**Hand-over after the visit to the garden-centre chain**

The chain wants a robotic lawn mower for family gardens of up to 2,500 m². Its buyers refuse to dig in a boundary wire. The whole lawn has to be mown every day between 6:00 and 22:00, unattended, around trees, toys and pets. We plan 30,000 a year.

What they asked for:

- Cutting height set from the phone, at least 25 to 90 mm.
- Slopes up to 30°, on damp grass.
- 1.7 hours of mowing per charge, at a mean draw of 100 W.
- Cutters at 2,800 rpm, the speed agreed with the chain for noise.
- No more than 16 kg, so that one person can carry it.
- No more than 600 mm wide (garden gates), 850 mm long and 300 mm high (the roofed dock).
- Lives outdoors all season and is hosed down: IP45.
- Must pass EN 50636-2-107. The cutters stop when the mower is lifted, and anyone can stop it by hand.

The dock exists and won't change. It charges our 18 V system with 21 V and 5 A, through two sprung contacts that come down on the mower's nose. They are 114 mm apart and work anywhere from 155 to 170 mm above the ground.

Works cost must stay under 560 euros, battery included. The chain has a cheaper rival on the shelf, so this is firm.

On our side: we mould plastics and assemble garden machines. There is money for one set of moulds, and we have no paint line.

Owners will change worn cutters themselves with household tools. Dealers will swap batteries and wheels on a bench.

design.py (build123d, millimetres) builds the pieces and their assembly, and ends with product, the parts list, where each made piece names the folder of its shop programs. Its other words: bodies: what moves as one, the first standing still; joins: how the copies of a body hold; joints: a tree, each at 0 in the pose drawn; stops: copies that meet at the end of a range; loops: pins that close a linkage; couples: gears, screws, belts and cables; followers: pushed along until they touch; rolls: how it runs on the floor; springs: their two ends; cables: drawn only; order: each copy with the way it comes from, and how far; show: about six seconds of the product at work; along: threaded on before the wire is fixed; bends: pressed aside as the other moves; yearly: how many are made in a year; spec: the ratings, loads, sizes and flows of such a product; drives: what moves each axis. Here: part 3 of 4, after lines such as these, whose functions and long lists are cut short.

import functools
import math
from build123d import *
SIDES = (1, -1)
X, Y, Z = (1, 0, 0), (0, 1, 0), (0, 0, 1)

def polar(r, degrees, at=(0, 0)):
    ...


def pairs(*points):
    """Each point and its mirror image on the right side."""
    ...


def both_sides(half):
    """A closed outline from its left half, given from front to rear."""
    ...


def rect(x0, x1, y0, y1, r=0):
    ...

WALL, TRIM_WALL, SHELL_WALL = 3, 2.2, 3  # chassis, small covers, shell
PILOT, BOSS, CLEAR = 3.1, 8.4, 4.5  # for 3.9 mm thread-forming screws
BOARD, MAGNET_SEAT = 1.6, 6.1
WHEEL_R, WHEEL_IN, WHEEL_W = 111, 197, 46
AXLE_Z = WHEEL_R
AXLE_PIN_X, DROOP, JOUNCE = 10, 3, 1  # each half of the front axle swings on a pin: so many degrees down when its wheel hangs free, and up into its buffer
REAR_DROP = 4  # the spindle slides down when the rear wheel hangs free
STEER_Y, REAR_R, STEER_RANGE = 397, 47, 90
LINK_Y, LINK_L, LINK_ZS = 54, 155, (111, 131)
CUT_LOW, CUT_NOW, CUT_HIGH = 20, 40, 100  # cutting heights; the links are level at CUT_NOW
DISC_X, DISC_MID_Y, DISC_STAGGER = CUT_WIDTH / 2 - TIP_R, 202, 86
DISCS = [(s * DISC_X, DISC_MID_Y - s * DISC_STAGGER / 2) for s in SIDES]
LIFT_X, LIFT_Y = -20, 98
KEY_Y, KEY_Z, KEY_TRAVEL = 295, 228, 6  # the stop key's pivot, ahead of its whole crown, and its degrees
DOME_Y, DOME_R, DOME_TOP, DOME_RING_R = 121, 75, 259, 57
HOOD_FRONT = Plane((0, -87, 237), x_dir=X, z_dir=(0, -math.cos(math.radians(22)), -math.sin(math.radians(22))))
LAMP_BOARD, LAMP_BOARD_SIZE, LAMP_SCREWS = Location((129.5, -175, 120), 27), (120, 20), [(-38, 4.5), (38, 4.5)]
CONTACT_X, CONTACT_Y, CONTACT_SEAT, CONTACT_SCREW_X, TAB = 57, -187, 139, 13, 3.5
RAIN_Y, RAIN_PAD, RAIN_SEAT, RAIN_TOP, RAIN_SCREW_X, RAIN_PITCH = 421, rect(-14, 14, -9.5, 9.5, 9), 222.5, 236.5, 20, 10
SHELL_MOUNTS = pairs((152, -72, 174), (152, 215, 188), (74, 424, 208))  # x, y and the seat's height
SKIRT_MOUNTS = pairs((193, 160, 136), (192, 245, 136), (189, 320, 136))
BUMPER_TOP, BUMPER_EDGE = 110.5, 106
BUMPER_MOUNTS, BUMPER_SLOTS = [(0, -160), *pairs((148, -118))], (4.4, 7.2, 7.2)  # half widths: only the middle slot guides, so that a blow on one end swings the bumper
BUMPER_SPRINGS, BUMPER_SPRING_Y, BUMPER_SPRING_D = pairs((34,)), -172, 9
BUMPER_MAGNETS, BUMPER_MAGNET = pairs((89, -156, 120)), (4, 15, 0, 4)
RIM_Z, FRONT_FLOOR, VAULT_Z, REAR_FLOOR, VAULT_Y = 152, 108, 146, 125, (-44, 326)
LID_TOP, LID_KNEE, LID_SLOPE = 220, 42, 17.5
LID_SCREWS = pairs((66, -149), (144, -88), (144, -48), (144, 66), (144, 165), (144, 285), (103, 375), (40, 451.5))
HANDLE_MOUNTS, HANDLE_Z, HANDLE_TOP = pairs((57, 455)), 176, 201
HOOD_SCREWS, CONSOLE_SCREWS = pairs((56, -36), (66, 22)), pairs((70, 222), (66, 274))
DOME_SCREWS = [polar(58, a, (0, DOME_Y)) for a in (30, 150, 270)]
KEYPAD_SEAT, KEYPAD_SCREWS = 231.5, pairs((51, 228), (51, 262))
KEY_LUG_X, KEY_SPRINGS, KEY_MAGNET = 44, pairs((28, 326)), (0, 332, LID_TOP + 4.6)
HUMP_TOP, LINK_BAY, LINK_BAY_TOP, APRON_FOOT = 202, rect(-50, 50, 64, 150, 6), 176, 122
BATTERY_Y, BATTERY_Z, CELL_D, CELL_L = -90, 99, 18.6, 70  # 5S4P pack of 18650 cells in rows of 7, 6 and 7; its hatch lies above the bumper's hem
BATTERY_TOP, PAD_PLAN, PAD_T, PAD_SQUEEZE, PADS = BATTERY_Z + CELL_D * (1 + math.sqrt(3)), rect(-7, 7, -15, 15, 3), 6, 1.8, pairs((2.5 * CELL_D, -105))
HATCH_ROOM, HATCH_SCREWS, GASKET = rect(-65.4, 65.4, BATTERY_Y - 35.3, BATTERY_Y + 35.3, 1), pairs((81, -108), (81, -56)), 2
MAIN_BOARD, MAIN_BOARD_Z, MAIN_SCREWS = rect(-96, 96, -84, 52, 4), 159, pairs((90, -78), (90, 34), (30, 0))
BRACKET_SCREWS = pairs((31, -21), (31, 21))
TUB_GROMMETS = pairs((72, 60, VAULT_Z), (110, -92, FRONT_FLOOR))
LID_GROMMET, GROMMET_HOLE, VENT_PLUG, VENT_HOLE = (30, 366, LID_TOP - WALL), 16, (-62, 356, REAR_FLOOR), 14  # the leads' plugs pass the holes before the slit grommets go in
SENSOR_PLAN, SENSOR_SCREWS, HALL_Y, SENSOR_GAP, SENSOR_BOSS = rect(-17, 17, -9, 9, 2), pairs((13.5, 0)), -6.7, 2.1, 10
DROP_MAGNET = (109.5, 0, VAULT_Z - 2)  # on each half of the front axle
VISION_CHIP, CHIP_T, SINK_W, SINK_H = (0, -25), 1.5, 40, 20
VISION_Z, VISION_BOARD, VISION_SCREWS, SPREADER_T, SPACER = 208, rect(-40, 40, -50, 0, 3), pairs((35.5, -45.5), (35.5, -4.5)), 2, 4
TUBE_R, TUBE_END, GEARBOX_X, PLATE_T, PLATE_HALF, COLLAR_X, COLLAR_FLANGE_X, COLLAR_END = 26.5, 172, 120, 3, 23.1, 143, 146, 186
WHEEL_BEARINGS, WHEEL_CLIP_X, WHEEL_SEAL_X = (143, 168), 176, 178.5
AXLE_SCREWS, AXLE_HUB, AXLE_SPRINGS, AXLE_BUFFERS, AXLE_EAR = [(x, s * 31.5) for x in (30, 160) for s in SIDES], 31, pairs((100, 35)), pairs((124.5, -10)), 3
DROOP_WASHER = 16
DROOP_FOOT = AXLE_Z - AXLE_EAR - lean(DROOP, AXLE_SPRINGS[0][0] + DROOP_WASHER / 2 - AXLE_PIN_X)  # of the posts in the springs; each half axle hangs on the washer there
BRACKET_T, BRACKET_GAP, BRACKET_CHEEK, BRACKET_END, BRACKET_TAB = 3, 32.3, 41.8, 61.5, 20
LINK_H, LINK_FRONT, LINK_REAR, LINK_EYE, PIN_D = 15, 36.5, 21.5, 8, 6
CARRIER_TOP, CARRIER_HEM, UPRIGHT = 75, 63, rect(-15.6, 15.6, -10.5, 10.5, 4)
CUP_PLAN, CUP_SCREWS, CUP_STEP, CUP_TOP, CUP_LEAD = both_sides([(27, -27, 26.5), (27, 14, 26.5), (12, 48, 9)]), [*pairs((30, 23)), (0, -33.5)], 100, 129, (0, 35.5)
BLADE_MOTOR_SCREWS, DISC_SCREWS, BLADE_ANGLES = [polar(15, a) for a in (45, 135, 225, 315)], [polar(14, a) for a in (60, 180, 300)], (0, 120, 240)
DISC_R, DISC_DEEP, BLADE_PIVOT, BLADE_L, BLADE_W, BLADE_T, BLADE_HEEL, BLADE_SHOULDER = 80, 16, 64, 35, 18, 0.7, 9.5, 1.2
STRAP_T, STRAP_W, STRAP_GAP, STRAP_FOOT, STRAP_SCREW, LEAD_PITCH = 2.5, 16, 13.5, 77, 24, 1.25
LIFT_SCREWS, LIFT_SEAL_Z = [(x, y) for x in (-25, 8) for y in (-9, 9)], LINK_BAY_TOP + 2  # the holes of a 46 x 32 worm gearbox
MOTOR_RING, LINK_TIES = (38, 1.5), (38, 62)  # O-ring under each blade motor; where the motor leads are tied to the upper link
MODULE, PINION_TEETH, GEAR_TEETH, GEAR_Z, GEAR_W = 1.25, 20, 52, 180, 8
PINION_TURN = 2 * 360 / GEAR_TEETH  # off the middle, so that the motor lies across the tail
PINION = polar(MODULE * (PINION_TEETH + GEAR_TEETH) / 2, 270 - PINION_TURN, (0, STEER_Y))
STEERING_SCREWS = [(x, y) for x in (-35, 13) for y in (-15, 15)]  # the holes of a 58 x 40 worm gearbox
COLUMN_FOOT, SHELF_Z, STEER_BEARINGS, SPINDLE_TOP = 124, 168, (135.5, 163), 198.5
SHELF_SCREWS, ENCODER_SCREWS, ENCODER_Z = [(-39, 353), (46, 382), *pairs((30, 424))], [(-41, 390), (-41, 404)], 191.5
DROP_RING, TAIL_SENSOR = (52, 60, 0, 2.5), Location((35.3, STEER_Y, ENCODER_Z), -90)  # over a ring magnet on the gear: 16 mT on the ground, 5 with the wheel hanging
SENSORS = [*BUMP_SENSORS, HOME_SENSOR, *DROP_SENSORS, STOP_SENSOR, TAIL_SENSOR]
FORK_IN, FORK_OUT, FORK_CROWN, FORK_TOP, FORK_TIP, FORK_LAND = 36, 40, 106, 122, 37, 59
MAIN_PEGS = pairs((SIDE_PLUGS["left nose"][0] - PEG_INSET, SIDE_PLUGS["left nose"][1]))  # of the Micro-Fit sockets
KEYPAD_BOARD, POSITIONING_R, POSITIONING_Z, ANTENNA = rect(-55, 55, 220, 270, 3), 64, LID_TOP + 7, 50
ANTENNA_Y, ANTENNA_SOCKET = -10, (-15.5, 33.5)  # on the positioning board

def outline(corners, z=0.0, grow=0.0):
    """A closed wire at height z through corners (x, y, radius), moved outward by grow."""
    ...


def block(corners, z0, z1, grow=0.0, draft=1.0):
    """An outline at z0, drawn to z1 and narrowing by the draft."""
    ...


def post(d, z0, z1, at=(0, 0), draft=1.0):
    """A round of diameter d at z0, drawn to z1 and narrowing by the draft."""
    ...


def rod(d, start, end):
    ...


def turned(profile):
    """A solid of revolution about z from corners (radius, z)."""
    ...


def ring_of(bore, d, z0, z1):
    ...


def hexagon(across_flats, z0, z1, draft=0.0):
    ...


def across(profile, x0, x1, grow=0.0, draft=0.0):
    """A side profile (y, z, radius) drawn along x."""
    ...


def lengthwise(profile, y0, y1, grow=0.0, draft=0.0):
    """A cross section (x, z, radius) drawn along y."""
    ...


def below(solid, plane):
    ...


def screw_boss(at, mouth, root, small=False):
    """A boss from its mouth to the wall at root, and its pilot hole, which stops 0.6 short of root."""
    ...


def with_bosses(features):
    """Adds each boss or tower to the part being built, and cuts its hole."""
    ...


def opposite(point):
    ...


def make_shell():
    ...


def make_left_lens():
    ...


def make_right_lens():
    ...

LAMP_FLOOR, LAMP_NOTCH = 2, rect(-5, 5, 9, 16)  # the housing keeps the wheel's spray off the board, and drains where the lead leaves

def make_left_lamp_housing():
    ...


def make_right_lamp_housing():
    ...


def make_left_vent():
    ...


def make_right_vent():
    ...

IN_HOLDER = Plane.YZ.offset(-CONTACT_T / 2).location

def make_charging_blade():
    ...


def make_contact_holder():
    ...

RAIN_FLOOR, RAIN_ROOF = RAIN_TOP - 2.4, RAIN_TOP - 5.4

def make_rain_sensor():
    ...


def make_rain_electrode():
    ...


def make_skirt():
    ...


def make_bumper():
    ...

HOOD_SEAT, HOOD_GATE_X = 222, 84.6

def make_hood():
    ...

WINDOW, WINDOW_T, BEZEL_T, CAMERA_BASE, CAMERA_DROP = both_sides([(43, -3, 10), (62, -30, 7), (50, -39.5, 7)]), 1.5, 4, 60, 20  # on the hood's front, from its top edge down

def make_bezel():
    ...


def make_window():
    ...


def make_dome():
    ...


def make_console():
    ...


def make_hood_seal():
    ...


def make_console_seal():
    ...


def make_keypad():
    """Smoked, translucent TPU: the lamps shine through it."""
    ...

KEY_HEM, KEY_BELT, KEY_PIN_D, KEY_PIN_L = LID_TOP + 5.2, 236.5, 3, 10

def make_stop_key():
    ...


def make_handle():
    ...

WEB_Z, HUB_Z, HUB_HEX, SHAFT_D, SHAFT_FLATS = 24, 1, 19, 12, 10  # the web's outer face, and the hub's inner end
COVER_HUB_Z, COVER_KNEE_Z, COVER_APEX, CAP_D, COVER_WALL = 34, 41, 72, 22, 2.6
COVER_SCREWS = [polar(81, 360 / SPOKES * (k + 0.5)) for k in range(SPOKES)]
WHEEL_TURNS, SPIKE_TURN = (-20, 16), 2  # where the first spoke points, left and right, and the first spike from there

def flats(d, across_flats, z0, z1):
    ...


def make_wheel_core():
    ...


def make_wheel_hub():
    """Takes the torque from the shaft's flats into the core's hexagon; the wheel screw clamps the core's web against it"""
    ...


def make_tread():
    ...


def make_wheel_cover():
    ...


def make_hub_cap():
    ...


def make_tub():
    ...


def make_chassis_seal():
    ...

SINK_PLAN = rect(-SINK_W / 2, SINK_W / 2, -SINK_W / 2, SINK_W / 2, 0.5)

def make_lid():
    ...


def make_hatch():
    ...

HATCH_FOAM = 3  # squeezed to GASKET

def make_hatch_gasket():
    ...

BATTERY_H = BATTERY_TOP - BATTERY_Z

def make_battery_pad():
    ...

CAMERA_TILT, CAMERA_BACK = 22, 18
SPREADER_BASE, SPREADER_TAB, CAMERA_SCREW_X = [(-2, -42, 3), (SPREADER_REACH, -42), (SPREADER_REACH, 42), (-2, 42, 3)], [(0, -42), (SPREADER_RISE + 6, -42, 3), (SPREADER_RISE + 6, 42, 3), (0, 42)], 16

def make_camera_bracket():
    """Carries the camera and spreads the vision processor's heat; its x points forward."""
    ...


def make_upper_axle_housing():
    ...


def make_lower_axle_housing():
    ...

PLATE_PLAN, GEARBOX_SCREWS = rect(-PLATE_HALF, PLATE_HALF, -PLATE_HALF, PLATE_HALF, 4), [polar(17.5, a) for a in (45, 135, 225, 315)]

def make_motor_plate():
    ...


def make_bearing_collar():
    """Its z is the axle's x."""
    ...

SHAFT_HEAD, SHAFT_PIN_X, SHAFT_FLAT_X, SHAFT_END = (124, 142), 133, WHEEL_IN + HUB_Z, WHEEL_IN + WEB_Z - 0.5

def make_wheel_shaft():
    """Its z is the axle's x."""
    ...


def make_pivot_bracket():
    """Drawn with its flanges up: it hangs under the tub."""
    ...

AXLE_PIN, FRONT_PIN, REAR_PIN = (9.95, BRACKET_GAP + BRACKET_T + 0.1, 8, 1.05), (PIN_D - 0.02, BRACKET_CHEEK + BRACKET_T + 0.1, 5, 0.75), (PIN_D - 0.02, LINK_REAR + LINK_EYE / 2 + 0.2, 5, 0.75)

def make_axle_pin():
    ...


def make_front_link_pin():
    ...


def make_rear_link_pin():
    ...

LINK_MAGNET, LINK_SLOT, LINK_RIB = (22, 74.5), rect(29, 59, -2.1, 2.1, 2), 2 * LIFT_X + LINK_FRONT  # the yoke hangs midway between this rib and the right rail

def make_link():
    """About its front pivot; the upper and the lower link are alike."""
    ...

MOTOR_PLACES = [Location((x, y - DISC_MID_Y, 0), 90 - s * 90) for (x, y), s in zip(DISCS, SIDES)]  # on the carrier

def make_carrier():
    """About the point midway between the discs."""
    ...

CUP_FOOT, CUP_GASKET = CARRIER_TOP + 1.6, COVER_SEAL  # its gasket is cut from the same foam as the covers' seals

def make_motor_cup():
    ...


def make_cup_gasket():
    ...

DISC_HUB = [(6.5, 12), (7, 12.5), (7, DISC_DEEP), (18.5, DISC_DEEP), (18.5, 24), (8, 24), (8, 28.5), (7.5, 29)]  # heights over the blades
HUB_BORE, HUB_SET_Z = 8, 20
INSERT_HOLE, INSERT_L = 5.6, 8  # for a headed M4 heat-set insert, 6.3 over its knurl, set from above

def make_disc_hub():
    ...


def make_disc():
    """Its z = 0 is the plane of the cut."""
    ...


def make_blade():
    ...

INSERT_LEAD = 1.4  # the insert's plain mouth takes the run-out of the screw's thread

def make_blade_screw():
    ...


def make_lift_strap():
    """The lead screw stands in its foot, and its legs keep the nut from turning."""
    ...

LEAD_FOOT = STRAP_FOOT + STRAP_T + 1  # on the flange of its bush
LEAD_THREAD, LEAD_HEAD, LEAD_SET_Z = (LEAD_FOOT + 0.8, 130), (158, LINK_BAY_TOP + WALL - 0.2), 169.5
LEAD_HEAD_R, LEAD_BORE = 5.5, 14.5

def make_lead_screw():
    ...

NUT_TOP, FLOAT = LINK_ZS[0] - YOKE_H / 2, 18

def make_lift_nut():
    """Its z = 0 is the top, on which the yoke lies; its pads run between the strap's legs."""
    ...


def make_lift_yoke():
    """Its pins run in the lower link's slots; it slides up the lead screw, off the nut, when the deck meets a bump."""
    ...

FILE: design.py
# ---------------------------------------------------------------- steering and rear wheel, about the steering axis
def gear_outline(teeth, backlash=0.1):
    pitch = MODULE * teeth / 2
    base, tip, root = pitch * math.cos(math.radians(20)), pitch + MODULE, pitch - 1.25 * MODULE
    involute = lambda r: math.tan(math.acos(min(base / r, 1))) - math.acos(min(base / r, 1))
    half = lambda r: math.degrees((math.pi * MODULE / 2 - backlash) / (2 * pitch) + involute(pitch) - involute(r))
    edges = []
    for k in range(teeth):
        at = lambda r, side, n=k: polar(r, 360 * n / teeth + side * half(r))
        flank = [root, pitch, tip]
        edges += [Edge.make_three_point_arc(*[at(r, -1) for r in flank]), Edge.make_line(at(tip, -1), at(tip, 1)), Edge.make_three_point_arc(*[at(r, 1) for r in flank[::-1]]), Edge.make_line(at(root, 1), at(root, -1, k + 1))]
    return Face(Wire(edges))


SPINDLE_FLATS, GEAR_TOP, STOP_R, STOP_SWEEP, COLUMN_SEAT = 14, GEAR_Z + GEAR_W + 2, 22, 30, 29.98  # the seats are N7 for bearings 6903


def stop_rib(middle, z0, z1):
    """A curved rib about the steering axis."""
    section = Wire.make_polygon([(STOP_R - 1.6, 0, z0), (STOP_R + 1.6, 0, z0), (STOP_R + 1.5, 0, z1), (STOP_R - 1.5, 0, z1)])
    return Solid.revolve(Face(section), STOP_SWEEP, Axis.Z).rotate(Axis.Z, middle - STOP_SWEEP / 2)


def make_steering_gear():
    with BuildPart() as gear:
        add(Rot(0, 0, 180 / GEAR_TEETH) * Solid.extrude(Pos(0, 0, GEAR_Z) * gear_outline(GEAR_TEETH), (0, 0, GEAR_W)))
        add([turned([(11.2, z0), (28.4, z0), (28.2, z1), (11.4, z1)]) for z0, z1 in ((GEAR_Z, GEAR_Z + 2.8), (GEAR_Z + GEAR_W, GEAR_Z + GEAR_W - 2.8))], mode=Mode.SUBTRACT)
        add([post(21.2, GEAR_Z + 1, STEER_BEARINGS[1] + 7 + REAR_DROP), stop_rib(90, GEAR_Z + 3, SHELF_Z + 3.5 + REAR_DROP)])  # the hanging wheel is carried by this hub
        add(turned([(DROP_RING[0] / 2 - 1.7, GEAR_Z + 4), (DROP_RING[0] / 2, GEAR_Z + 4), (DROP_RING[0] / 2 - 0.1, GEAR_TOP), (DROP_RING[0] / 2 - 1.6, GEAR_TOP)]))  # centres the ring magnet
        add(post(22.4, GEAR_Z + GEAR_W, GEAR_TOP))
        add([flats(17.1, SPINDLE_FLATS + 0.1, GEAR_Z, SPINDLE_TOP), post(17.2, GEAR_Z, 160, draft=-1)], mode=Mode.SUBTRACT)
    return gear.part


PINION_HUB, PINION_FOOT, PINION_Z, PINION_W = 13, SHELF_Z + 3, GEAR_Z - REAR_DROP - 1, GEAR_W + REAR_DROP + 1  # its hub stands on the shoulder of the shaft's flat


def pinion_bore(z0, z1):
    return post(8.06, z0, z1, draft=0) & block(rect(-5, 3.03, -5, 5), z0, z1, draft=0)


def make_steering_pinion():
    with BuildPart() as pinion:
        add([Solid.extrude(Pos(0, 0, PINION_Z) * gear_outline(PINION_TEETH), (0, 0, PINION_W)), post(PINION_HUB, PINION_FOOT, PINION_Z, draft=-10)])
        add(pinion_bore(160, 190), mode=Mode.SUBTRACT)
    return pinion.part


def make_steering_housing():
    low, high, top = STEER_BEARINGS[0] + 7, STEER_BEARINGS[1], SHELF_Z + 3
    motor, seat = (PINION[0], PINION[1] - STEER_Y), COLUMN_SEAT / 2
    shelf = [(-47, -50, 6), (-29, -65, 6), (31, -65, 6), (54, -17, 7), (38, 34, 7), (-38, 34, 7), (-47, 8, 7)]
    with BuildPart() as housing:
        add([block(shelf, SHELF_Z, top), post(36.5, SHELF_Z + 1, COLUMN_FOOT, draft=0.55)])
        add(turned([(0, COLUMN_FOOT), (16.4, COLUMN_FOOT), (16, COLUMN_FOOT + 0.4), (15.9, COLUMN_FOOT + 7.2), (15.3, COLUMN_FOOT + 7.2), (seat, STEER_BEARINGS[0]), (seat, low), (13.2, low), (13.8, high), (seat, high), (seat, high + 6.8), (15.5, top), (0, top)]), mode=Mode.SUBTRACT)
        add([stop_rib(90 + s * (STEER_RANGE + STOP_SWEEP + 3), top - 1, GEAR_Z + 2.4 - REAR_DROP) for s in SIDES])
        with_bosses([screw_boss((x, y - STEER_Y), ENCODER_Z, top - 0.2, True) for x, y, *_ in ENCODER_SCREWS + [(TAIL_SENSOR * Pos(*p)).position for p in SENSOR_SCREWS]])
        add([post(CLEAR, 160, 175, (x, y - STEER_Y), 0) for x, y in SHELF_SCREWS] + [post(14, 160, 175, motor, 0)] + [post(CLEAR, 160, 175, (motor[0] - x, motor[1] + y), 0) for x, y in STEERING_SCREWS], mode=Mode.SUBTRACT)
    return housing.part


SPINDLE_BORE, SPINDLE_CLIP, SPINDLE_R = 9, GEAR_TOP, 16.97 / 2  # greased, it slides in its bearings
SPINDLE = [(7.5, FORK_CROWN), (8.02, FORK_CROWN + 1), (8.02, FORK_TOP), (10, FORK_TOP), (10, STEER_BEARINGS[0] - 0.5), (9.5, STEER_BEARINGS[0]), (SPINDLE_R, STEER_BEARINGS[0]), (SPINDLE_R, SPINDLE_CLIP), (8.1, SPINDLE_CLIP), (8.1, SPINDLE_CLIP + 1.1), (SPINDLE_R, SPINDLE_CLIP + 1.1), (SPINDLE_R, SPINDLE_TOP - 0.6), (7.9, SPINDLE_TOP)]


def make_spindle():
    with BuildPart() as spindle:
        add(turned([(SPINDLE_BORE / 2, FORK_CROWN), *SPINDLE, (SPINDLE_BORE / 2, SPINDLE_TOP)]))
        add([block(rect(-9, 9, s * SPINDLE_FLATS / 2, s * 12), GEAR_Z, SPINDLE_TOP + 1, draft=0) for s in SIDES], mode=Mode.SUBTRACT)
    return spindle.part


FORK_STOCK, FORK_ROOF, FORK_SLOT, FORK_CORE = 0.55, 0.8, 8.1, 14.4


def fork_casting():
    inner, outer = FORK_IN - FORK_STOCK, FORK_OUT + FORK_STOCK
    section = both_sides([(inner, FORK_CROWN, 9), (inner, FORK_TIP), (outer, FORK_TIP), (outer, FORK_CROWN + 5, 14)])
    with BuildPart() as casting:
        add([lengthwise(section, 0, s * 20, draft=1) for s in SIDES])
        add(across(both_sides([(12, FORK_TIP - 1, 6), (13, FORK_LAND + 5), (19, 96), (19, 125)]), -50, 50), mode=Mode.INTERSECT)
        add(functools.reduce(below, [Plane((0, 0, FORK_TOP + FORK_ROOF), z_dir=(0, s * 0.03, 1)) for s in SIDES], post(24, FORK_CROWN + 1, FORK_TOP + 2, draft=0)))
        add(post(FORK_CORE + 0.6, FORK_TOP + 1, FORK_CROWN - 1, draft=1.5), mode=Mode.SUBTRACT)
    return casting.part


def make_fork():
    with BuildPart() as fork:
        add(fork_casting())
        add([turned([(0, 100), (8, 100), (8, FORK_TOP - 0.4), (8.4, FORK_TOP), (0, FORK_TOP)]), post(40, FORK_TOP, 130, draft=0), block(rect(-50, 50, -FORK_SLOT / 2, FORK_SLOT / 2), 30, REAR_R + 5, draft=0)], mode=Mode.SUBTRACT)
        add([block(rect(a, b, -20, 20), 30, FORK_LAND, draft=0) for a, b in ((-FORK_IN, FORK_IN), (FORK_OUT, 50), (-50, -FORK_OUT))], mode=Mode.SUBTRACT)
    return fork.part


HUB_R, HUB_W, REAR_LUGS = 38, 56, 10


def make_rear_tyre():
    lug = Solid.make_loft([outline(rect(-4, 4, -10.5, 10.5, 2)), outline(rect(-2.4, 2.4, -9, 9, 1), REAR_R - 42.1)], ruled=True)
    with BuildPart() as tyre:
        add(turned([(HUB_R - 0.9, -HUB_W / 2), (41.5, -HUB_W / 2), (42.8, 2 - HUB_W / 2), (43.3, 0), (42.8, HUB_W / 2 - 2), (41.5, HUB_W / 2), (HUB_R - 0.9, HUB_W / 2)]))
        for s in SIDES:
            with PolarLocations(0, REAR_LUGS, start_angle=(1 - s) * 90 / REAR_LUGS):
                add(Plane((42.05, 0, s * 13), x_dir=Y, z_dir=X) * lug)
    return tyre.part


# ---------------------------------------------------------------- boards, bare
def bare_board(plan, holes, d=3.2, pegs=()):
    with BuildPart() as board:
        add(block(plan, 0, BOARD, draft=0))
        with Locations(*holes):
            Hole(d / 2)
        for peg in pegs:
            add(post(3, 0, BOARD, peg, 0), mode=Mode.SUBTRACT)
    return board.part


LAMP_PLAN = rect(-LAMP_BOARD_SIZE[0] / 2, LAMP_BOARD_SIZE[0] / 2, -LAMP_BOARD_SIZE[1] / 2, LAMP_BOARD_SIZE[1] / 2, 2)
POSITIONING_SCREWS = [(x, y - DOME_Y) for x, y in DOME_SCREWS]
POSITIONING_PLAN = both_sides([(8, -POSITIONING_R, 3), (44, -44, 6), (58, 10, 6), (55, 35, 3), (30, 46, 6)])


def make_main_board():
    return bare_board(MAIN_BOARD, MAIN_SCREWS, pegs=MAIN_PEGS)


def make_vision_board():
    return bare_board(VISION_BOARD, VISION_SCREWS)


def make_positioning_board():
    return bare_board(POSITIONING_PLAN, POSITIONING_SCREWS)


def make_keypad_board():
    return bare_board(KEYPAD_BOARD, KEYPAD_SCREWS)


def make_lamp_board():
    return bare_board(LAMP_PLAN, LAMP_SCREWS, 4.3)


def make_sensor_board():
    return bare_board(SENSOR_PLAN, SENSOR_SCREWS)


# ---------------------------------------------------------------- springs: outside diameter, wire, fitted length, free length, coils
AXLE_SPRING, BUMPER_SPRING, KEY_SPRING = (13, 1.1, VAULT_Z - AXLE_Z - AXLE_EAR, 45, 9), (BUMPER_SPRING_D, 1, -135.1 - BUMPER_SPRING_Y, 43, 12), (6.4, 0.5, 24, 29, 11)


def ring(bore, d, z0, z1):
    with BuildPart() as part:
        add(ring_of(bore, d, z0, z1))
    return part.part


def coil(d, wire, fitted, *_):
    return ring(d - 2 * wire, d, 0, fitted)


def make_axle_spring():
    return coil(*AXLE_SPRING)


def make_bumper_spring():
    return coil(*BUMPER_SPRING)


def make_key_spring():
    return coil(*KEY_SPRING)


# ---------------------------------------------------------------- bought parts
def revolved(profile, *cutters):
    with BuildPart() as part:
        add(turned(profile))
        if cutters:
            add(list(cutters), mode=Mode.SUBTRACT)
    return part.part


@functools.cache
def tapping_screw(d, length):
    head, high = 1.9 * d, 0.83 * d
    recess = [block(rect(-a, a, -b, b), high, 0.45 * high, draft=0) for a, b in ((0.45 * d, 0.1 * d), (0.1 * d, 0.45 * d))]
    return revolved([(0, -length), (0.1 * d, -length), (d / 2, 0.8 * d - length), (d / 2, 0), (head / 2, 0), (head / 2, 0.58 * high), (head / 3, high), (0, high)], *recess)


@functools.cache
def button_screw(d, length):
    """ISO 7380."""
    head, high, key = {3: (5.7, 1.65, 2), 4: (7.6, 2.2, 2.5), 6: (10.5, 3.3, 4)}[d]
    return revolved([(0, -length), (0.39 * d, -length), (d / 2, 0.12 * d - length), (d / 2, 0), (head / 2, 0), (head / 2, 0.15 * high), (0.45 * head, 0.4 * high), (0.22 * head, high), (0, high)], hexagon(key, 0.35 * high, high))


def set_screw(d, length):
    return revolved([(0, -length), (0.39 * d, -length), (d / 2, 0.12 * d - length), (d / 2, 0), (0, 0)], hexagon(d / 2, -0.39 * length, 0))


def lock_nut(d):
    """ISO 10511."""
    across_flats, body, high = {3: (5.5, 2.4, 4), 10: (16, 8.4, 11.4)}[d]
    with BuildPart() as nut:
        add([hexagon(across_flats, 0, body), turned([(0, body), (0.47 * across_flats, body), (0.4 * across_flats, high), (0, high)])])
        Hole(d / 2)
    return nut.part


def spring_pin(d, length):
    """ISO 8752, as fitted; about its middle."""
    half = [(0.3 * d, length / 2), (0.4 * d, length / 2), (d / 2, length / 2 - 0.6)]
    return revolved([*half, *[(r, -z) for r, z in half[::-1]]], block(rect(0, d, -0.18, 0.18), -length, length, draft=0))


def half_grooved_pin(d, length):
    """ISO 8745, as driven; the grooved half starts at z = 0."""
    return revolved([(0, 0), (0.42 * d, 0), (d / 2, 0.6), (d / 2, length), (0, length)], *[rod(0.5, (*polar(d / 2, a), -1), (*polar(d / 2, a), length / 2)) for a in (30, 150, 270)])


TAG_T, TAG_BEND, TAG_EYE = 0.3, 4.5, 6


def solder_tag():
    with BuildPart() as tag:
        add([post(5.5, 0, TAG_T, draft=0), block(rect(0, TAG_BEND, -1.5, 1.5), 0, TAG_T, draft=0), across(rect(-1.5, 1.5, 0, TAG_EYE + 1.5), TAG_BEND - TAG_T, TAG_BEND)])
        add([post(3.2, -1, 1, draft=0), rod(1.4, (0, 0, TAG_EYE), (9, 0, TAG_EYE))], mode=Mode.SUBTRACT)
    return tag.part


def cable_tie(rail, top):
    """Drawn shut round a bar of these half sizes, with a lead of 4 on its +x side."""
    loop = [(-rail, -top), (rail, -top), (rail + 4, -1, 2), (rail + 4, 1, 2), (rail, top), (-rail, top)]
    with BuildPart() as tie:
        add([lengthwise(loop, -1.25, 1.25, 1), lengthwise(rect(-rail - 4, -rail - 0.5, -2.3, 2.3), -2.3, 2.3)])
        add(lengthwise(loop, -3, 3), mode=Mode.SUBTRACT)
    return tie.part


def e_clip(groove, d, t):
    return revolved([(groove / 2, 0), (d / 2, 0), (d / 2, t), (groove / 2, t)], block([(0, -0.42 * groove), (d, -0.7 * groove), (d, 0.7 * groove), (0, 0.42 * groove)], -1, 2, draft=0))


def circlip(groove, d):
    return revolved([(groove / 2, 0), (d / 2, 0), (d / 2, 1), (groove / 2, 1)], block(rect(-d, 0, -1, 1), -1, 2, draft=0))


def flanged_bush(bore, d, length, rim):
    return revolved([(bore / 2 + 0.02, 1 - length), (d / 2, 1 - length), (d / 2, 0), (rim / 2, 0), (rim / 2, 1), (bore / 2 + 0.02, 1)])


def lip_seal(shaft, d):
    r, outer = shaft / 2, d / 2
    return revolved([(r + 0.6, 0), (outer, 0), (outer, 7), (outer - 1.2, 7), (outer - 1.2, 1.4), (r + 1.6, 1.4), (r + 1.6, 5.5), (r + 0.6, 5.5), (r - 0.1, 4.4), (r + 0.6, 3)])


def grommet(lead, *places):
    r = GROMMET_HOLE / 2
    return revolved([(0, -2.5), (r - 0.4, -2.5), (r + 1.2, -0.4), (r + 1.2, 0), (r + 0.65, 0), (r + 0.65, WALL), (r + 2, WALL), (r + 2, WALL + 2), (0, WALL + 2)], *[post(lead, -3, 6, (x, 0), 0) for x in places])


def spindle_plug():
    r = SPINDLE_BORE / 2 + 0.45
    return revolved([(2, -8), (r - 1, -8), (r, -7), (r, 0), (r + 1.5, 0), (r + 1.5, 1.5), (2, 1.5)])


def vent_plug():
    r = VENT_HOLE / 2
    return revolved([(0, -4), (r + 1.5, -4), (r + 2, -3), (r + 2, 0), (r, 0), (r, WALL), (r + 0.6, WALL), (r + 0.6, WALL + 0.4), (r - 0.4, WALL + 2.5), (r - 2, WALL + 2.5), (r - 2, -1.5), (0, -1.5)])


def o_ring(bore, cord):
    with BuildPart() as part:
        Torus((bore + cord) / 2, cord / 2)
    return part.part


def slug(d, z0, z1):
    return revolved([(0, z0), (d / 2, z0), (d / 2, z1), (0, z1)])


def slab(plan, z0, z1):
    with BuildPart() as part:
        add(block(plan, z0, z1, draft=0))
    return part.part

def make_wheel_motor():
    """Brushless motor and planetary gearbox; its mounting face is z = 0."""
    case = [(4.05, 2), (11, 2), (11, 0), (21, 0), (21, -54), (18, -54), (18, -98), (16.5, -99), (16.5, -103), (0, -103), (0, -30), (4.05, -30)]
    return revolved(case, *[post(4, -8, 1, p, 0) for p in GEARBOX_SCREWS])


def make_wheel_motor_shaft():
    return revolved([(0, -29.5), (3.99, -29.5), (3.99, 19), (3.5, 19.5), (0, 19.5)], rod(3, (0, -5, SHAFT_PIN_X - GEARBOX_X), (0, 5, SHAFT_PIN_X - GEARBOX_X)))


def make_blade_motor():
    case = [(4.05, -2), (10, -2), (10, 0), (22, 0), (22, 44), (20, 46), (9, 46), (9, 49), (0, 49), (0, 45), (4.05, 45), (4.05, 38), (12.4, 38), (12.4, 9), (4.05, 9)]
    return revolved(case, *[post(4, -1, 7, p, 0) for p in BLADE_MOTOR_SCREWS])


ROTOR_END, ROTOR_COLLAR = (CUT_NOW + z - CARRIER_TOP for z in (DISC_HUB[0][1] + 0.5, DISC_HUB[-1][1]))


def make_blade_insert():
    r = INSERT_HOLE / 2
    return revolved([(2, -INSERT_L - 0.8), (r + 1, -INSERT_L - 0.8), (r + 1, -INSERT_L), (r, -INSERT_L), (r, 0), (2.2, 0), (2.2, -INSERT_LEAD), (2, -INSERT_LEAD)])


def make_blade_motor_rotor():
    """A screw in the shaft's end draws the disc's hub up against the collar."""
    shaft = [(0, ROTOR_END + 11), (2, ROTOR_END + 11), (2, ROTOR_END), (3.6, ROTOR_END), (3.99, ROTOR_END + 0.5), (3.99, ROTOR_COLLAR), (5.5, ROTOR_COLLAR), (5.5, -2.5), (3.99, -2.5)]
    return revolved([*shaft, (3.99, 9.2), (12, 9.2), (12, 37.8), (4, 37.8), (4, 44.5), (0, 44.5)], block(rect(3.5, 5, -4, 4), -24, -9, draft=0))


def make_lift_gearmotor():
    """Flat 46 x 32 gearbox with its motor and encoder at -x; its mounting face is z = 0."""
    with BuildPart() as case:
        add([block(rect(-31.5, 14.5, -16, 16, 3), -25, 0, draft=0), rod(24.4, (-31, 0, -12.5), (-62.5, 0, -12.5)), rod(20, (-62, 0, -12.5), (-70, 0, -12.5))])
        add([post(6.1, -24, 1, draft=0)] + [post(3, -5, 0, p, 0) for p in LIFT_SCREWS], mode=Mode.SUBTRACT)
    return case.part


def make_lift_gearmotor_shaft():
    return revolved([(0, -23.5), (2.99, -23.5), (2.99, 13.6), (2.6, 14), (0, 14)], block(rect(2.5, 5, -4, 4), 3, 15, draft=0))


STEERING_MOTOR_END, STEERING_MOTOR_DROP = 92, 16.5


def make_steering_gearmotor():
    """Flat 58 x 40 gearbox with its motor at -x; its mounting face is z = 0."""
    with BuildPart() as case:
        add([block(rect(-40, 18, -20, 20, 4), -33, 0, draft=0), rod(31.5, (-39, 0, -STEERING_MOTOR_DROP), (-STEERING_MOTOR_END, 0, -STEERING_MOTOR_DROP)), post(13, 0, 1, draft=0)])
        add([post(8.1, -32, 2, draft=0)] + [post(4, -6, 0, p, 0) for p in STEERING_SCREWS], mode=Mode.SUBTRACT)
    return case.part


def make_steering_gearmotor_shaft():
    return revolved([(0, -31.5), (3.99, -31.5), (3.99, 14.6), (3.6, 15), (0, 15)], block(rect(3, 5, -5, 5), 3, 16, draft=0))


HUB_AXLE, HUB_LEAD_X = FORK_OUT + 13, FORK_IN - FORK_STOCK - 2.05  # the lead leaves the axle inside the fork


def make_hub_motor_axle():
    half = [(7.5, FORK_IN), (5, FORK_IN), (5, HUB_AXLE), (0, HUB_AXLE)]
    stator = [(7.5, 18.1), (32, 18.1)]
    profile = [*[(r, -z) for r, z in half[::-1]], *[(r, -z) for r, z in stator], *stator[::-1], *half]
    return revolved(profile, rod(4.2, (0, 0, HUB_LEAD_X), (0, 9, HUB_LEAD_X)), *[block(rect(s * 4, s * 6, -6, 6), a * FORK_IN, a * 50, draft=0) for s in SIDES for a in SIDES])


def make_hub_motor_shell():
    half = [(32.5, 18.3), (7.55, 18.3), (7.55, HUB_W / 2 + 1.5), (14, HUB_W / 2 + 1.5), (16, HUB_W / 2), (HUB_R, HUB_W / 2)]
    return revolved([*half, *[(r, -z) for r, z in half[::-1]]])


def make_encoder_ring():
    return ring(17.08, 30, 0, 6)


def make_encoder_reader():
    with BuildPart() as reader:
        add([block(rect(-45, -37, -11, 11, 2), 0, 2.5, draft=0), block(rect(-37.5, -15.5, -8, 8, 1), 0, 6, draft=0)])
        add([post(3.2, -1, 4, (x, y - STEER_Y), 0) for x, y in ENCODER_SCREWS], mode=Mode.SUBTRACT)
    return reader.part


def make_battery():
    """The cells' outline shows through the shrink sleeve."""
    wide, r = 7 * CELL_D, CELL_D / 2
    with BuildPart() as pack:
        add(lengthwise(rect(-wide / 2, wide / 2, 0, BATTERY_H, r), -CELL_L / 2, CELL_L / 2))
        grooves = [(CELL_D * (k - 2.5), z) for k in range(6) for z in (-1.5, BATTERY_H + 1.5)]
        add([rod(7, (x, 2 - CELL_L / 2, z), (x, CELL_L / 2 - 2, z)) for x, z in grooves], mode=Mode.SUBTRACT)
    return pack.part


def make_camera():
    """Stereo camera; its back is z = 0."""
    with BuildPart() as camera:
        add([block(rect(-40, 40, -8, 8, 3), 0, 9, draft=0), *[post(12, 9, CAMERA_BACK - 3.5, (s * CAMERA_BASE / 2, 0), 0) for s in SIDES]])
        add([post(3, 0, 5, (s * CAMERA_SCREW_X, 0), 0) for s in SIDES] + [post(8, CAMERA_BACK - 4.3, 22, (s * CAMERA_BASE / 2, 0), 0) for s in SIDES], mode=Mode.SUBTRACT)
    return camera.part


def make_heat_sink():
    """Its base is z = 0, and its fins hang down."""
    with BuildPart() as sink:
        add(block(SINK_PLAN, -SINK_H, 0, draft=0))
        with GridLocations(6.4, 0, 6, 1):
            add(block(rect(-2.4, 2.4, -SINK_W, SINK_W), -SINK_H, -3, draft=0), mode=Mode.SUBTRACT)
    return sink.part


def make_antenna():
    with BuildPart() as antenna:
        add([block(rect(-ANTENNA / 2, ANTENNA / 2, -ANTENNA / 2, ANTENNA / 2, 4), 0, 8, draft=0), block(rect(-19, 19, -19, 19, 3), 8, 12, draft=0)])
    return antenna.part


# ---------------------------------------------------------------- places
UP, DOWN, AHEAD, ASTERN = Z, (0, 0, -1), (0, -1, 0), Y


def facing(point, way, x=None):
    """A place whose z points along way; a screw's head lies on that side."""
    return Plane(point, x_dir=x or (Y if way[0] else X), z_dir=way).location


def from_above(points, z):
    return [Pos(p[0], p[1], z) for p in points]


def from_below(points, z):
    return [facing((p[0], p[1], z), DOWN) for p in points]


def copies(place_list, piece):
    return [place * piece for place in place_list]


def pin_clips(at, sizes):
    return [at * facing((0, 0, s * sizes[1]), (0, 0, s)) for s in SIDES]


ON_AXLE = [facing((0, 0, AXLE_Z), (s, 0, 0), (0, s, 0)) for s in SIDES]
ON_SHAFT = [place * Rot(0, 0, turn) for place, turn in zip(ON_AXLE, WHEEL_TURNS)]
ON_WHEEL = [place * Pos(0, 0, WHEEL_IN) for place in ON_SHAFT]
ON_CARRIER, ON_STEERING = Pos(0, DISC_MID_Y), Pos(0, STEER_Y)
ON_MOTOR = [ON_CARRIER * place for place in MOTOR_PLACES]
ON_DISC = [Location((x, y, CUT_NOW), turn) for (x, y), turn in zip(DISCS, (0, 60))]
ON_BLADE = [place * Rot(0, 0, a) * Pos(BLADE_PIVOT, 0) for place in ON_DISC for a in BLADE_ANGLES]
ON_LINK = [Pos(0, LINK_Y, z) for z in LINK_ZS]
ON_HUB = facing((0, STEER_Y, REAR_R), X)
ON_LAMP = [LAMP_BOARD, Location(opposite(LAMP_BOARD.position), -LAMP_BOARD.orientation.Z)]
ON_HOOD = HOOD_FRONT.location
ON_CAMERA = ON_HOOD * Pos(0, -CAMERA_DROP, -CAMERA_BACK)
LIFT_MOTOR = facing((LIFT_X, LIFT_Y, LINK_BAY_TOP + WALL), DOWN)
STEERING_MOTOR, ON_PINION = Location((*PINION, SHELF_Z), 180), Location((*PINION, 0), 180 - PINION_TURN)
ON_HOUSING, AXLE_PINS = [Location((0, 0, AXLE_Z), 90 - s * 90) for s in SIDES], [facing((s * AXLE_PIN_X, 0, AXLE_Z), Y) for s in SIDES]
FRONT_PINS, REAR_PINS = ([facing((0, y, z), X, Z) for z in LINK_ZS] for y in (LINK_Y, LINK_Y + LINK_L))
LINK_BUSHES = [facing((s * (x + out * LINK_EYE / 2), y, 0), (s * out, 0, 0)) for x, y, out in ((LINK_FRONT, 0, 1), (LINK_REAR, LINK_L, -1)) for s in SIDES]
CONTACTS = pairs((CONTACT_X, CONTACT_Y))
ELECTRODES = pairs((RAIN_PITCH / 2, RAIN_Y))
ON_RAILS = [Location((s * LINK_FRONT, y, 0), 90 - s * 90) for s in SIDES for y in LINK_TIES]
FORK_TIE_Z = 80
VISION_SEAT = VISION_Z + SPREADER_T + SPACER

if __name__ == "__main__":
    screw, long_screw, small_screw = tapping_screw(3.9, 13), tapping_screw(2.9, 16), tapping_screw(2.9, 9.5)
    assembly = Compound(children=[
        Pos() * make_tub(),  # Tub-1
        Pos() * make_lid(),  # Lid-1
        Pos() * make_chassis_seal(),  # Chassis seal-1
        *copies(from_below(LID_SCREWS, RIM_Z - 3), screw),  # Lid screw
        *copies([Pos(*p) for p in TUB_GROMMETS[:2]], grommet(4, -2.5, 2.5)),  # Motor lead grommet
        *copies([facing((x, y, z + WALL), DOWN) for x, y, z in TUB_GROMMETS[2:4]], grommet(2.5, -2, 2)),  # Nose lead grommet
        Pos(*LID_GROMMET) * grommet(1.6, -1, 1),  # Rain lead grommet-1
        *copies([place * Pos(*CUP_LEAD, CUP_STEP - WALL) for place in ON_MOTOR], grommet(4, 0)),  # Cup grommet
        Pos(*VENT_PLUG) * vent_plug(),  # Vent plug-1
        Pos() * make_hatch(),  # Battery hatch-1
        Pos(0, 0, FRONT_FLOOR - HATCH_FOAM) * make_hatch_gasket(),  # Hatch gasket-1
        *copies(from_below(HATCH_SCREWS, FRONT_FLOOR - GASKET - WALL), screw),  # Hatch screw
        Pos(0, BATTERY_Y, BATTERY_Z) * make_battery(),  # Battery-1
        *copies(from_above(PADS, BATTERY_TOP), make_battery_pad()),  # Battery pad
        Pos(0, 0, MAIN_BOARD_Z) * make_main_board(),  # Main board-1
        *copies(from_above(MAIN_SCREWS, MAIN_BOARD_Z + BOARD), small_screw),  # Main board screw
        *copies(SENSORS, make_sensor_board()),  # Hall sensor board
        *copies([place * Pos(*p, BOARD) for place in SENSORS for p in SENSOR_SCREWS], small_screw),  # Sensor screw
        *copies([ON_LINK[1] * Pos(*LINK_MAGNET, LINK_H / 2 - 3), Pos(*KEY_MAGNET)], slug(6, 0, 3)),  # Magnet

        Pos() * make_shell(),  # Shell-1
        *copies([facing((x, y, z - WALL), DOWN) for x, y, z in SHELL_MOUNTS], screw),  # Shell screw
        Pos() * make_skirt(),  # Skirt-1
        *copies([facing((x, y, z - WALL), DOWN) for x, y, z in SKIRT_MOUNTS], screw),  # Skirt screw
        Pos() * make_left_lens(),  # Left lamp lens-1
        Pos() * make_right_lens(),  # Right lamp lens-1
        *copies(ON_LAMP, make_lamp_board()),  # Lamp board
        ON_LAMP[0] * make_left_lamp_housing(),  # Left lamp housing-1
        ON_LAMP[1] * make_right_lamp_housing(),  # Right lamp housing-1
        *copies([place * facing((*p, -LAMP_FLOOR), DOWN) for place in ON_LAMP for p in LAMP_SCREWS], screw),  # Lamp screw
        Pos() * make_left_vent(),  # Left vent insert-1
        Pos() * make_right_vent(),  # Right vent insert-1
        *copies(from_above(CONTACTS, 0), make_contact_holder()),  # Contact holder
        *copies([Pos(*p) * IN_HOLDER for p in CONTACTS], make_charging_blade()),  # Charging blade
        *copies(from_below([(x + s * CONTACT_SCREW_X, y) for x, y in CONTACTS for s in SIDES], CONTACT_SEAT - TAB), small_screw),  # Contact screw
        Pos(0, RAIN_Y) * make_rain_sensor(),  # Rain sensor-1
        *copies(from_above(ELECTRODES, RAIN_FLOOR), make_rain_electrode()),  # Rain electrode
        *copies([facing((*p, RAIN_ROOF), DOWN, AHEAD) for p in ELECTRODES], solder_tag()),  # Solder tag
        *copies(from_below(ELECTRODES, RAIN_ROOF - TAG_T), lock_nut(3)),  # Electrode nut
        *copies(from_below(pairs((RAIN_SCREW_X, RAIN_Y)), RAIN_SEAT - TAB), small_screw),  # Rain sensor screw
        Pos() * make_handle(),  # Handle-1
        *copies(from_below(HANDLE_MOUNTS, HANDLE_Z - WALL), screw),  # Handle screw
        Pos() * make_bumper(),  # Bumper-1
        *copies([facing((x, BUMPER_SPRING_Y, BUMPER_TOP + BUMPER_SPRING_D / 2), Y) for x, in BUMPER_SPRINGS], make_bumper_spring()),  # Bumper spring
        *copies(from_below(BUMPER_MOUNTS, BUMPER_TOP - WALL - 0.3), ring(4.3, 20, 0, 1.2)),  # Bumper washer
        *copies(from_below(BUMPER_MOUNTS, BUMPER_TOP - WALL - 1.5), screw),  # Bumper screw
        *copies([Pos(*p) for p in BUMPER_MAGNETS], ring(*BUMPER_MAGNET)),  # Bumper magnet
        *copies([Pos(x, y, z + BUMPER_MAGNET[3]) for x, y, z in BUMPER_MAGNETS], small_screw),  # Magnet screw

        Pos() * make_hood(),  # Camera hood-1
        Pos() * make_hood_seal(),  # Hood seal-1
        *copies(from_below(HOOD_SCREWS, HOOD_SEAT - WALL), small_screw),  # Hood screw
        ON_HOOD * make_bezel(),  # Camera bezel-1
        ON_HOOD * Pos(0, 0, BEZEL_T - WINDOW_T) * make_window(),  # Camera window-1
        Location((0, 0, VISION_Z), -90) * make_camera_bracket(),  # Camera bracket-1
        Pos(*VISION_CHIP, VISION_Z) * make_heat_sink(),  # Heat sink-1
        ON_CAMERA * make_camera(),  # Stereo camera-1
        *copies([ON_CAMERA * facing((s * CAMERA_SCREW_X, 0, -SPREADER_T), DOWN) for s in SIDES], button_screw(3, 6)),  # Camera screw
        Pos(*VISION_CHIP, VISION_Z + SPREADER_T) * slab(rect(-7, 7, -7, 7), 0, 3),  # Thermal pad-1
        Pos(*VISION_CHIP, VISION_SEAT) * slab(rect(-7.5, 7.5, -7.5, 7.5), -CHIP_T, 0),  # Vision processor-1
        *copies(from_above(VISION_SCREWS, VISION_Z + SPREADER_T), ring(3.2, 6, 0, SPACER)),  # Board spacer
        Pos(0, 0, VISION_SEAT) * make_vision_board(),  # Vision board-1
        *copies(from_above(VISION_SCREWS, VISION_SEAT + BOARD), long_screw),  # Vision board screw
        Pos(0, DOME_Y) * make_dome(),  # Antenna dome-1
        Pos(0, DOME_Y, LID_TOP + 1.5) * o_ring(140, 3),  # Dome O-ring-1
        Pos(0, DOME_Y, POSITIONING_Z) * make_positioning_board(),  # Positioning board-1
        Pos(0, DOME_Y + ANTENNA_Y, POSITIONING_Z + BOARD) * make_antenna(),  # RTK antenna-1
        *copies(from_below(DOME_SCREWS, POSITIONING_Z - WALL), long_screw),  # Dome screw
        Pos() * make_console(),  # Console-1
        Pos() * make_console_seal(),  # Console seal-1
        *copies(from_below(CONSOLE_SCREWS, LID_TOP - WALL), long_screw),  # Console screw
        Pos() * make_keypad(),  # Keypad-1
        Pos(0, 0, KEYPAD_SEAT) * make_keypad_board(),  # Keypad board-1
        *copies(from_below(KEYPAD_SCREWS, KEYPAD_SEAT), small_screw),  # Keypad screw
        Pos() * make_stop_key(),  # Stop key-1
        *copies([facing((s * (KEY_LUG_X - 3.5), KEY_Y, KEY_Z), (s, 0, 0)) for s in SIDES], half_grooved_pin(KEY_PIN_D, KEY_PIN_L)),  # Stop key pin
        *copies(from_above(KEY_SPRINGS, LID_TOP), make_key_spring()),  # Stop key spring

        Pos(0, 0, VAULT_Z) * Rot(0, 180, 0) * make_pivot_bracket(),  # Pivot bracket-1
        *copies(from_below(BRACKET_SCREWS, VAULT_Z - BRACKET_T), screw),  # Bracket screw
        *copies(AXLE_PINS, make_axle_pin()),  # Axle pin
        *copies([clip for place in AXLE_PINS for clip in pin_clips(place * Rot(0, 0, -90), AXLE_PIN)], e_clip(8, 16, 1)),  # Axle pin clip
        *copies([place * facing((0, 0, s * AXLE_HUB), (0, 0, s)) for place in AXLE_PINS for s in SIDES], flanged_bush(10, 12, 10, 18)),  # Axle bush
        *copies(from_above(AXLE_SPRINGS, AXLE_Z + AXLE_EAR), make_axle_spring()),  # Axle spring
        *copies(from_above(AXLE_BUFFERS, AXLE_Z + TUBE_R), slug(14, 0, 9)),  # Axle buffer
        *copies([Pos(x, y, top - 3) for x, y, top in pairs(DROP_MAGNET)], slug(8, 0, 3)),  # Drop magnet
        *copies(from_below(AXLE_SPRINGS, DROOP_FOOT), ring(4.3, DROOP_WASHER, 0, 1.2)),  # Droop washer
        *copies(from_below(AXLE_SPRINGS, DROOP_FOOT - 1.2), screw),  # Droop screw
        *copies(ON_HOUSING, make_upper_axle_housing()),  # Upper axle housing
        *copies(ON_HOUSING, make_lower_axle_housing()),  # Lower axle housing
        *copies([place * head for place in ON_HOUSING for head in from_below(AXLE_SCREWS, -AXLE_EAR)], screw),  # Axle screw
        *copies([place * Pos(0, 0, GEARBOX_X) for place in ON_AXLE], make_wheel_motor()),  # Wheel gearmotor
        *copies([place * Pos(0, 0, GEARBOX_X) for place in ON_SHAFT], make_wheel_motor_shaft()),  # Wheel gearmotor shaft
        *copies([place * Pos(0, 0, GEARBOX_X) for place in ON_AXLE], make_motor_plate()),  # Motor plate
        *copies([place * Pos(*p, GEARBOX_X + PLATE_T) for place in ON_AXLE for p in GEARBOX_SCREWS], button_screw(4, 8)),  # Gearbox screw
        *copies(ON_SHAFT, make_wheel_shaft()),  # Wheel shaft
        *copies([place * facing((0, 0, SHAFT_PIN_X), Y) for place in ON_SHAFT], spring_pin(3, 16)),  # Shaft cross pin
        *copies(ON_AXLE, make_bearing_collar()),  # Bearing collar
        *copies([place * Pos(0, 0, x) for place in ON_AXLE for x in WHEEL_BEARINGS], ring(17.7, 28, 0, 8)),  # Wheel bearing outer ring
        *copies([place * Pos(0, 0, x) for place in ON_AXLE for x in WHEEL_BEARINGS], ring(12, 17.1, 0, 8)),  # Wheel bearing inner ring
        *copies(ON_AXLE, ring(12.2, 16, WHEEL_BEARINGS[0] + 8, WHEEL_BEARINGS[1])),  # Bearing spacer
        *copies([place * Pos(0, 0, WHEEL_CLIP_X) for place in ON_AXLE], circlip(11.5, 15.6)),  # Shaft circlip
        *copies([place * facing((0, 0, WHEEL_SEAL_X + 7), DOWN) for place in ON_AXLE], lip_seal(12, 30)),  # Wheel seal
        *copies(ON_WHEEL, make_wheel_hub()),  # Wheel hub
        *copies(ON_WHEEL, make_wheel_core()),  # Wheel core
        *copies(ON_WHEEL, make_tread()),  # Front tyre
        *copies(ON_WHEEL, make_wheel_cover()),  # Wheel cover
        *copies([place * facing((*p, WEB_Z - WALL), DOWN) for place in ON_WHEEL for p in COVER_SCREWS], small_screw),  # Cover screw
        *copies([place * Pos(0, 0, WEB_Z) for place in ON_WHEEL], ring(6.4, 18, 0, 1.6)),  # Wheel washer
        *copies([place * Pos(0, 0, WEB_Z + 1.6) for place in ON_WHEEL], button_screw(6, 16)),  # Wheel screw
        *copies([place * Pos(0, 0, COVER_HUB_Z) for place in ON_WHEEL], make_hub_cap()),  # Hub cap

        *copies(ON_LINK, make_link()),  # Deck link
        *copies([place * bush for place in ON_LINK for bush in LINK_BUSHES], flanged_bush(6, 8, 8, 12)),  # Link bush
        *copies([ON_LINK[1] * place for place in ON_RAILS], cable_tie(1.75, LINK_H / 2)),  # Cable tie
        *copies(FRONT_PINS, make_front_link_pin()),  # Front link pin
        *copies(REAR_PINS, make_rear_link_pin()),  # Rear link pin
        *copies([clip for pins, sizes in ((FRONT_PINS, FRONT_PIN), (REAR_PINS, REAR_PIN)) for place in pins for clip in pin_clips(place, sizes)], e_clip(5, 11, 0.7)),  # Link pin clip
        ON_CARRIER * make_carrier(),  # Deck carrier-1
        *copies([place * Pos(0, 0, CARRIER_TOP) for place in ON_MOTOR], make_blade_motor()),  # Blade motor
        *copies([place * Pos(0, 0, CARRIER_TOP - CUT_NOW) for place in ON_DISC], make_blade_motor_rotor()),  # Blade motor rotor
        *copies([place * Pos(0, 0, CARRIER_TOP - 0.58) for place in ON_MOTOR], o_ring(*MOTOR_RING)),  # Motor O-ring
        *copies([place * head for place in ON_MOTOR for head in from_below(BLADE_MOTOR_SCREWS, CARRIER_TOP - WALL)], button_screw(4, 8)),  # Blade motor screw
        *copies([place * Pos(0, 0, CARRIER_TOP) for place in ON_MOTOR], make_cup_gasket()),  # Cup gasket
        *copies(ON_MOTOR, make_motor_cup()),  # Motor cup
        *copies([place * head for place in ON_MOTOR for head in from_above(CUP_SCREWS, CUP_FOOT + WALL)], screw),  # Cup screw
        *copies(ON_DISC, make_disc_hub()),  # Disc hub
        *copies([place * facing((15.5, 0, HUB_SET_Z), X) for place in ON_DISC], set_screw(4, 12)),  # Hub set screw
        *copies([place * facing((0, 0, DISC_HUB[0][1]), DOWN) for place in ON_DISC], ring(4.3, 12, 0, 1)),  # Hub washer
        *copies([place * facing((0, 0, DISC_HUB[0][1] - 1), DOWN) for place in ON_DISC], button_screw(4, 10)),  # Hub screw
        *copies(ON_DISC, make_disc()),  # Cutting disc
        *copies([place * head for place in ON_DISC for head in from_below(DISC_SCREWS, DISC_DEEP - WALL)], button_screw(4, 10)),  # Disc screw
        *copies([place * facing((0, 0, BLADE_SHOULDER), DOWN) for place in ON_BLADE], make_blade_insert()),  # Blade insert
        *copies(ON_BLADE, make_blade()),  # Blade
        *copies(ON_BLADE, make_blade_screw()),  # Blade screw
        LIFT_MOTOR * make_lift_gearmotor(),  # Lift gearmotor-1
        LIFT_MOTOR * make_lift_gearmotor_shaft(),  # Lift gearmotor shaft-1
        Pos(LIFT_X, LIFT_Y, LIFT_SEAL_Z) * o_ring(2 * LEAD_HEAD_R - 0.3, 1.5),  # Lift O-ring-1
        *copies([LIFT_MOTOR * Pos(*p, WALL) for p in LIFT_SCREWS], ring(3.6, 7.5, 0, 1)),  # Sealing washer
        *copies([LIFT_MOTOR * Pos(*p, WALL + 1) for p in LIFT_SCREWS], button_screw(3, 8)),  # Lift motor screw
        Location((LIFT_X, LIFT_Y, STRAP_FOOT), 90) * make_lift_strap(),  # Lift strap-1
        *copies(from_below([(LIFT_X, LIFT_Y + s * STRAP_SCREW) for s in SIDES], LINK_BAY_TOP - STRAP_T), screw),  # Strap screw
        Pos(LIFT_X, LIFT_Y, LEAD_FOOT - 1) * flanged_bush(6, 8, 4, 12),  # Lead screw bush-1
        Pos(LIFT_X, LIFT_Y) * make_lead_screw(),  # Lead screw-1
        facing((LIFT_X + LEAD_HEAD_R, LIFT_Y, LEAD_SET_Z), X) * set_screw(3, 3),  # Lift set screw-1
        Pos(LIFT_X, LIFT_Y, NUT_TOP) * make_lift_nut(),  # Lift nut-1
        Pos(LIFT_X, LIFT_Y, LINK_ZS[0]) * make_lift_yoke(),  # Lift yoke-1

        ON_STEERING * make_steering_housing(),  # Steering housing-1
        ON_STEERING * Pos(0, 0, REAR_FLOOR + WALL + 1.25) * o_ring(35, 2.5),  # Steering O-ring-1
        *copies(from_above(SHELF_SCREWS, SHELF_Z + 3), screw),  # Steering screw
        *copies([ON_STEERING * Pos(0, 0, z) for z in STEER_BEARINGS], ring(21.7, 30, 0, 7)),  # Steering bearing outer ring
        *copies([ON_STEERING * Pos(0, 0, z) for z in STEER_BEARINGS], ring(17, 21.2, 0, 7)),  # Steering bearing inner ring
        ON_STEERING * ring(17.2, 20, STEER_BEARINGS[0] + 7, STEER_BEARINGS[1]),  # Steering spacer-1
        ON_STEERING * Pos(0, 0, COLUMN_FOOT + 0.2) * lip_seal(20, 32),  # Steering seal-1
        STEERING_MOTOR * make_steering_gearmotor(),  # Steering gearmotor-1
        ON_PINION * Pos(0, 0, SHELF_Z) * make_steering_gearmotor_shaft(),  # Steering gearmotor shaft-1
        *copies([STEERING_MOTOR * Pos(*p, 3) for p in STEERING_SCREWS], button_screw(4, 8)),  # Steering motor screw
        ON_PINION * make_steering_pinion(),  # Steering pinion-1
        ON_STEERING * make_steering_gear(),  # Steering gear-1
        ON_STEERING * Pos(0, 0, GEAR_Z + GEAR_W) * ring(*DROP_RING),  # Drop ring magnet-1
        ON_STEERING * make_spindle(),  # Spindle-1
        ON_STEERING * Pos(0, 0, SPINDLE_CLIP) * circlip(16.2, 21),  # Spindle circlip-1
        ON_STEERING * Pos(0, 0, ENCODER_Z) * make_encoder_ring(),  # Steering encoder ring-1
        ON_STEERING * Pos(0, 0, ENCODER_Z) * make_encoder_reader(),  # Steering encoder reader-1
        *copies(from_above(ENCODER_SCREWS, ENCODER_Z + 2.5), small_screw),  # Encoder screw
        ON_STEERING * Pos(0, 0, SPINDLE_TOP) * spindle_plug(),  # Spindle plug-1
        ON_STEERING * make_fork(),  # Fork-1
        ON_HUB * make_hub_motor_axle(),  # Hub motor axle-1
        ON_HUB * make_hub_motor_shell(),  # Hub motor shell-1
        ON_HUB * Rot(0, 0, -90) * make_rear_tyre(),  # Rear tyre-1
        *copies([facing((s * FORK_OUT, STEER_Y, REAR_R), (s, 0, 0)) for s in SIDES], lock_nut(10)),  # Hub nut
        facing(((FORK_IN + FORK_OUT) / 2, STEER_Y, FORK_TIE_Z), Y, (-1, 0, 0)) * cable_tie((FORK_OUT - FORK_IN) / 2 + FORK_STOCK, 16.25),  # Fork cable tie-1
    ])


# ---------------------------------------------------------------- the product
def named(piece, first, last=None):
    return [f"{piece}-{n}" for n in range(first, (last or first) + 1)]


def one(*pieces, n=1):
    return [f"{piece}-{n}" for piece in pieces]


def put(names, way=None, travel=40, **more):
    return {"put": [names] if isinstance(names, str) else names, **({"from": list(way), "travel": travel} if way else {}), **more}


def group(name, *steps):
    return {"group": name, "steps": list(steps)}


def made(folder, material, finish, **more):
    return {"folder": folder, "material": material, "finish": finish, **more}


def bought(name, material, finish, grams, **more):
    return {"bought": name, "material": material, "finish": finish, "grams": grams, **more}


def thread(d, pitch, start, end, male=False):
    return {"male": male, "d": d, "pitch": pitch, "from": list(start), "to": list(end)}


def tapped(d, pitch, points, mouth, floor):
    return [thread(d, pitch, (*p, mouth), (*p, floor)) for p in points]


def hinge(name, on, moves, at, axis, **more):
    return {"name": name, "type": "hinge", "on": on, "moves": moves, "at": list(at), "axis": list(axis), **more}

def cable(d, *stops, finish="black rubber"):
    """A lead through corners (x, y, z), each on the body last named, and rounded to three and a half diameters."""
    corners, body = [], "chassis"
    for stop in stops:
        if isinstance(stop, str):
            body = stop
        else:
            corners.append((body, Vector(stop)))
    ways = [(b - a).normalized() for (_, a), (_, b) in zip(corners, corners[1:])]
    points = [(*corners[0], ways[0])]
    for (body, corner), before, after in zip(corners[1:], ways, ways[1:]):
        reach = 3.5 * d * math.tan(math.radians(before.get_angle(after)) / 2)
        points += [(body, corner - before * reach, before), (body, corner + after * reach, after)] if reach > 1.5 else [(body, corner, before + after)]
    points.append((*corners[-1], ways[-1]))
    return {"d": d, "finish": finish, "through": [[body, [round(v, 2) for v in p], [round(v, 3) for v in way.normalized()]] for body, p, way in points]}
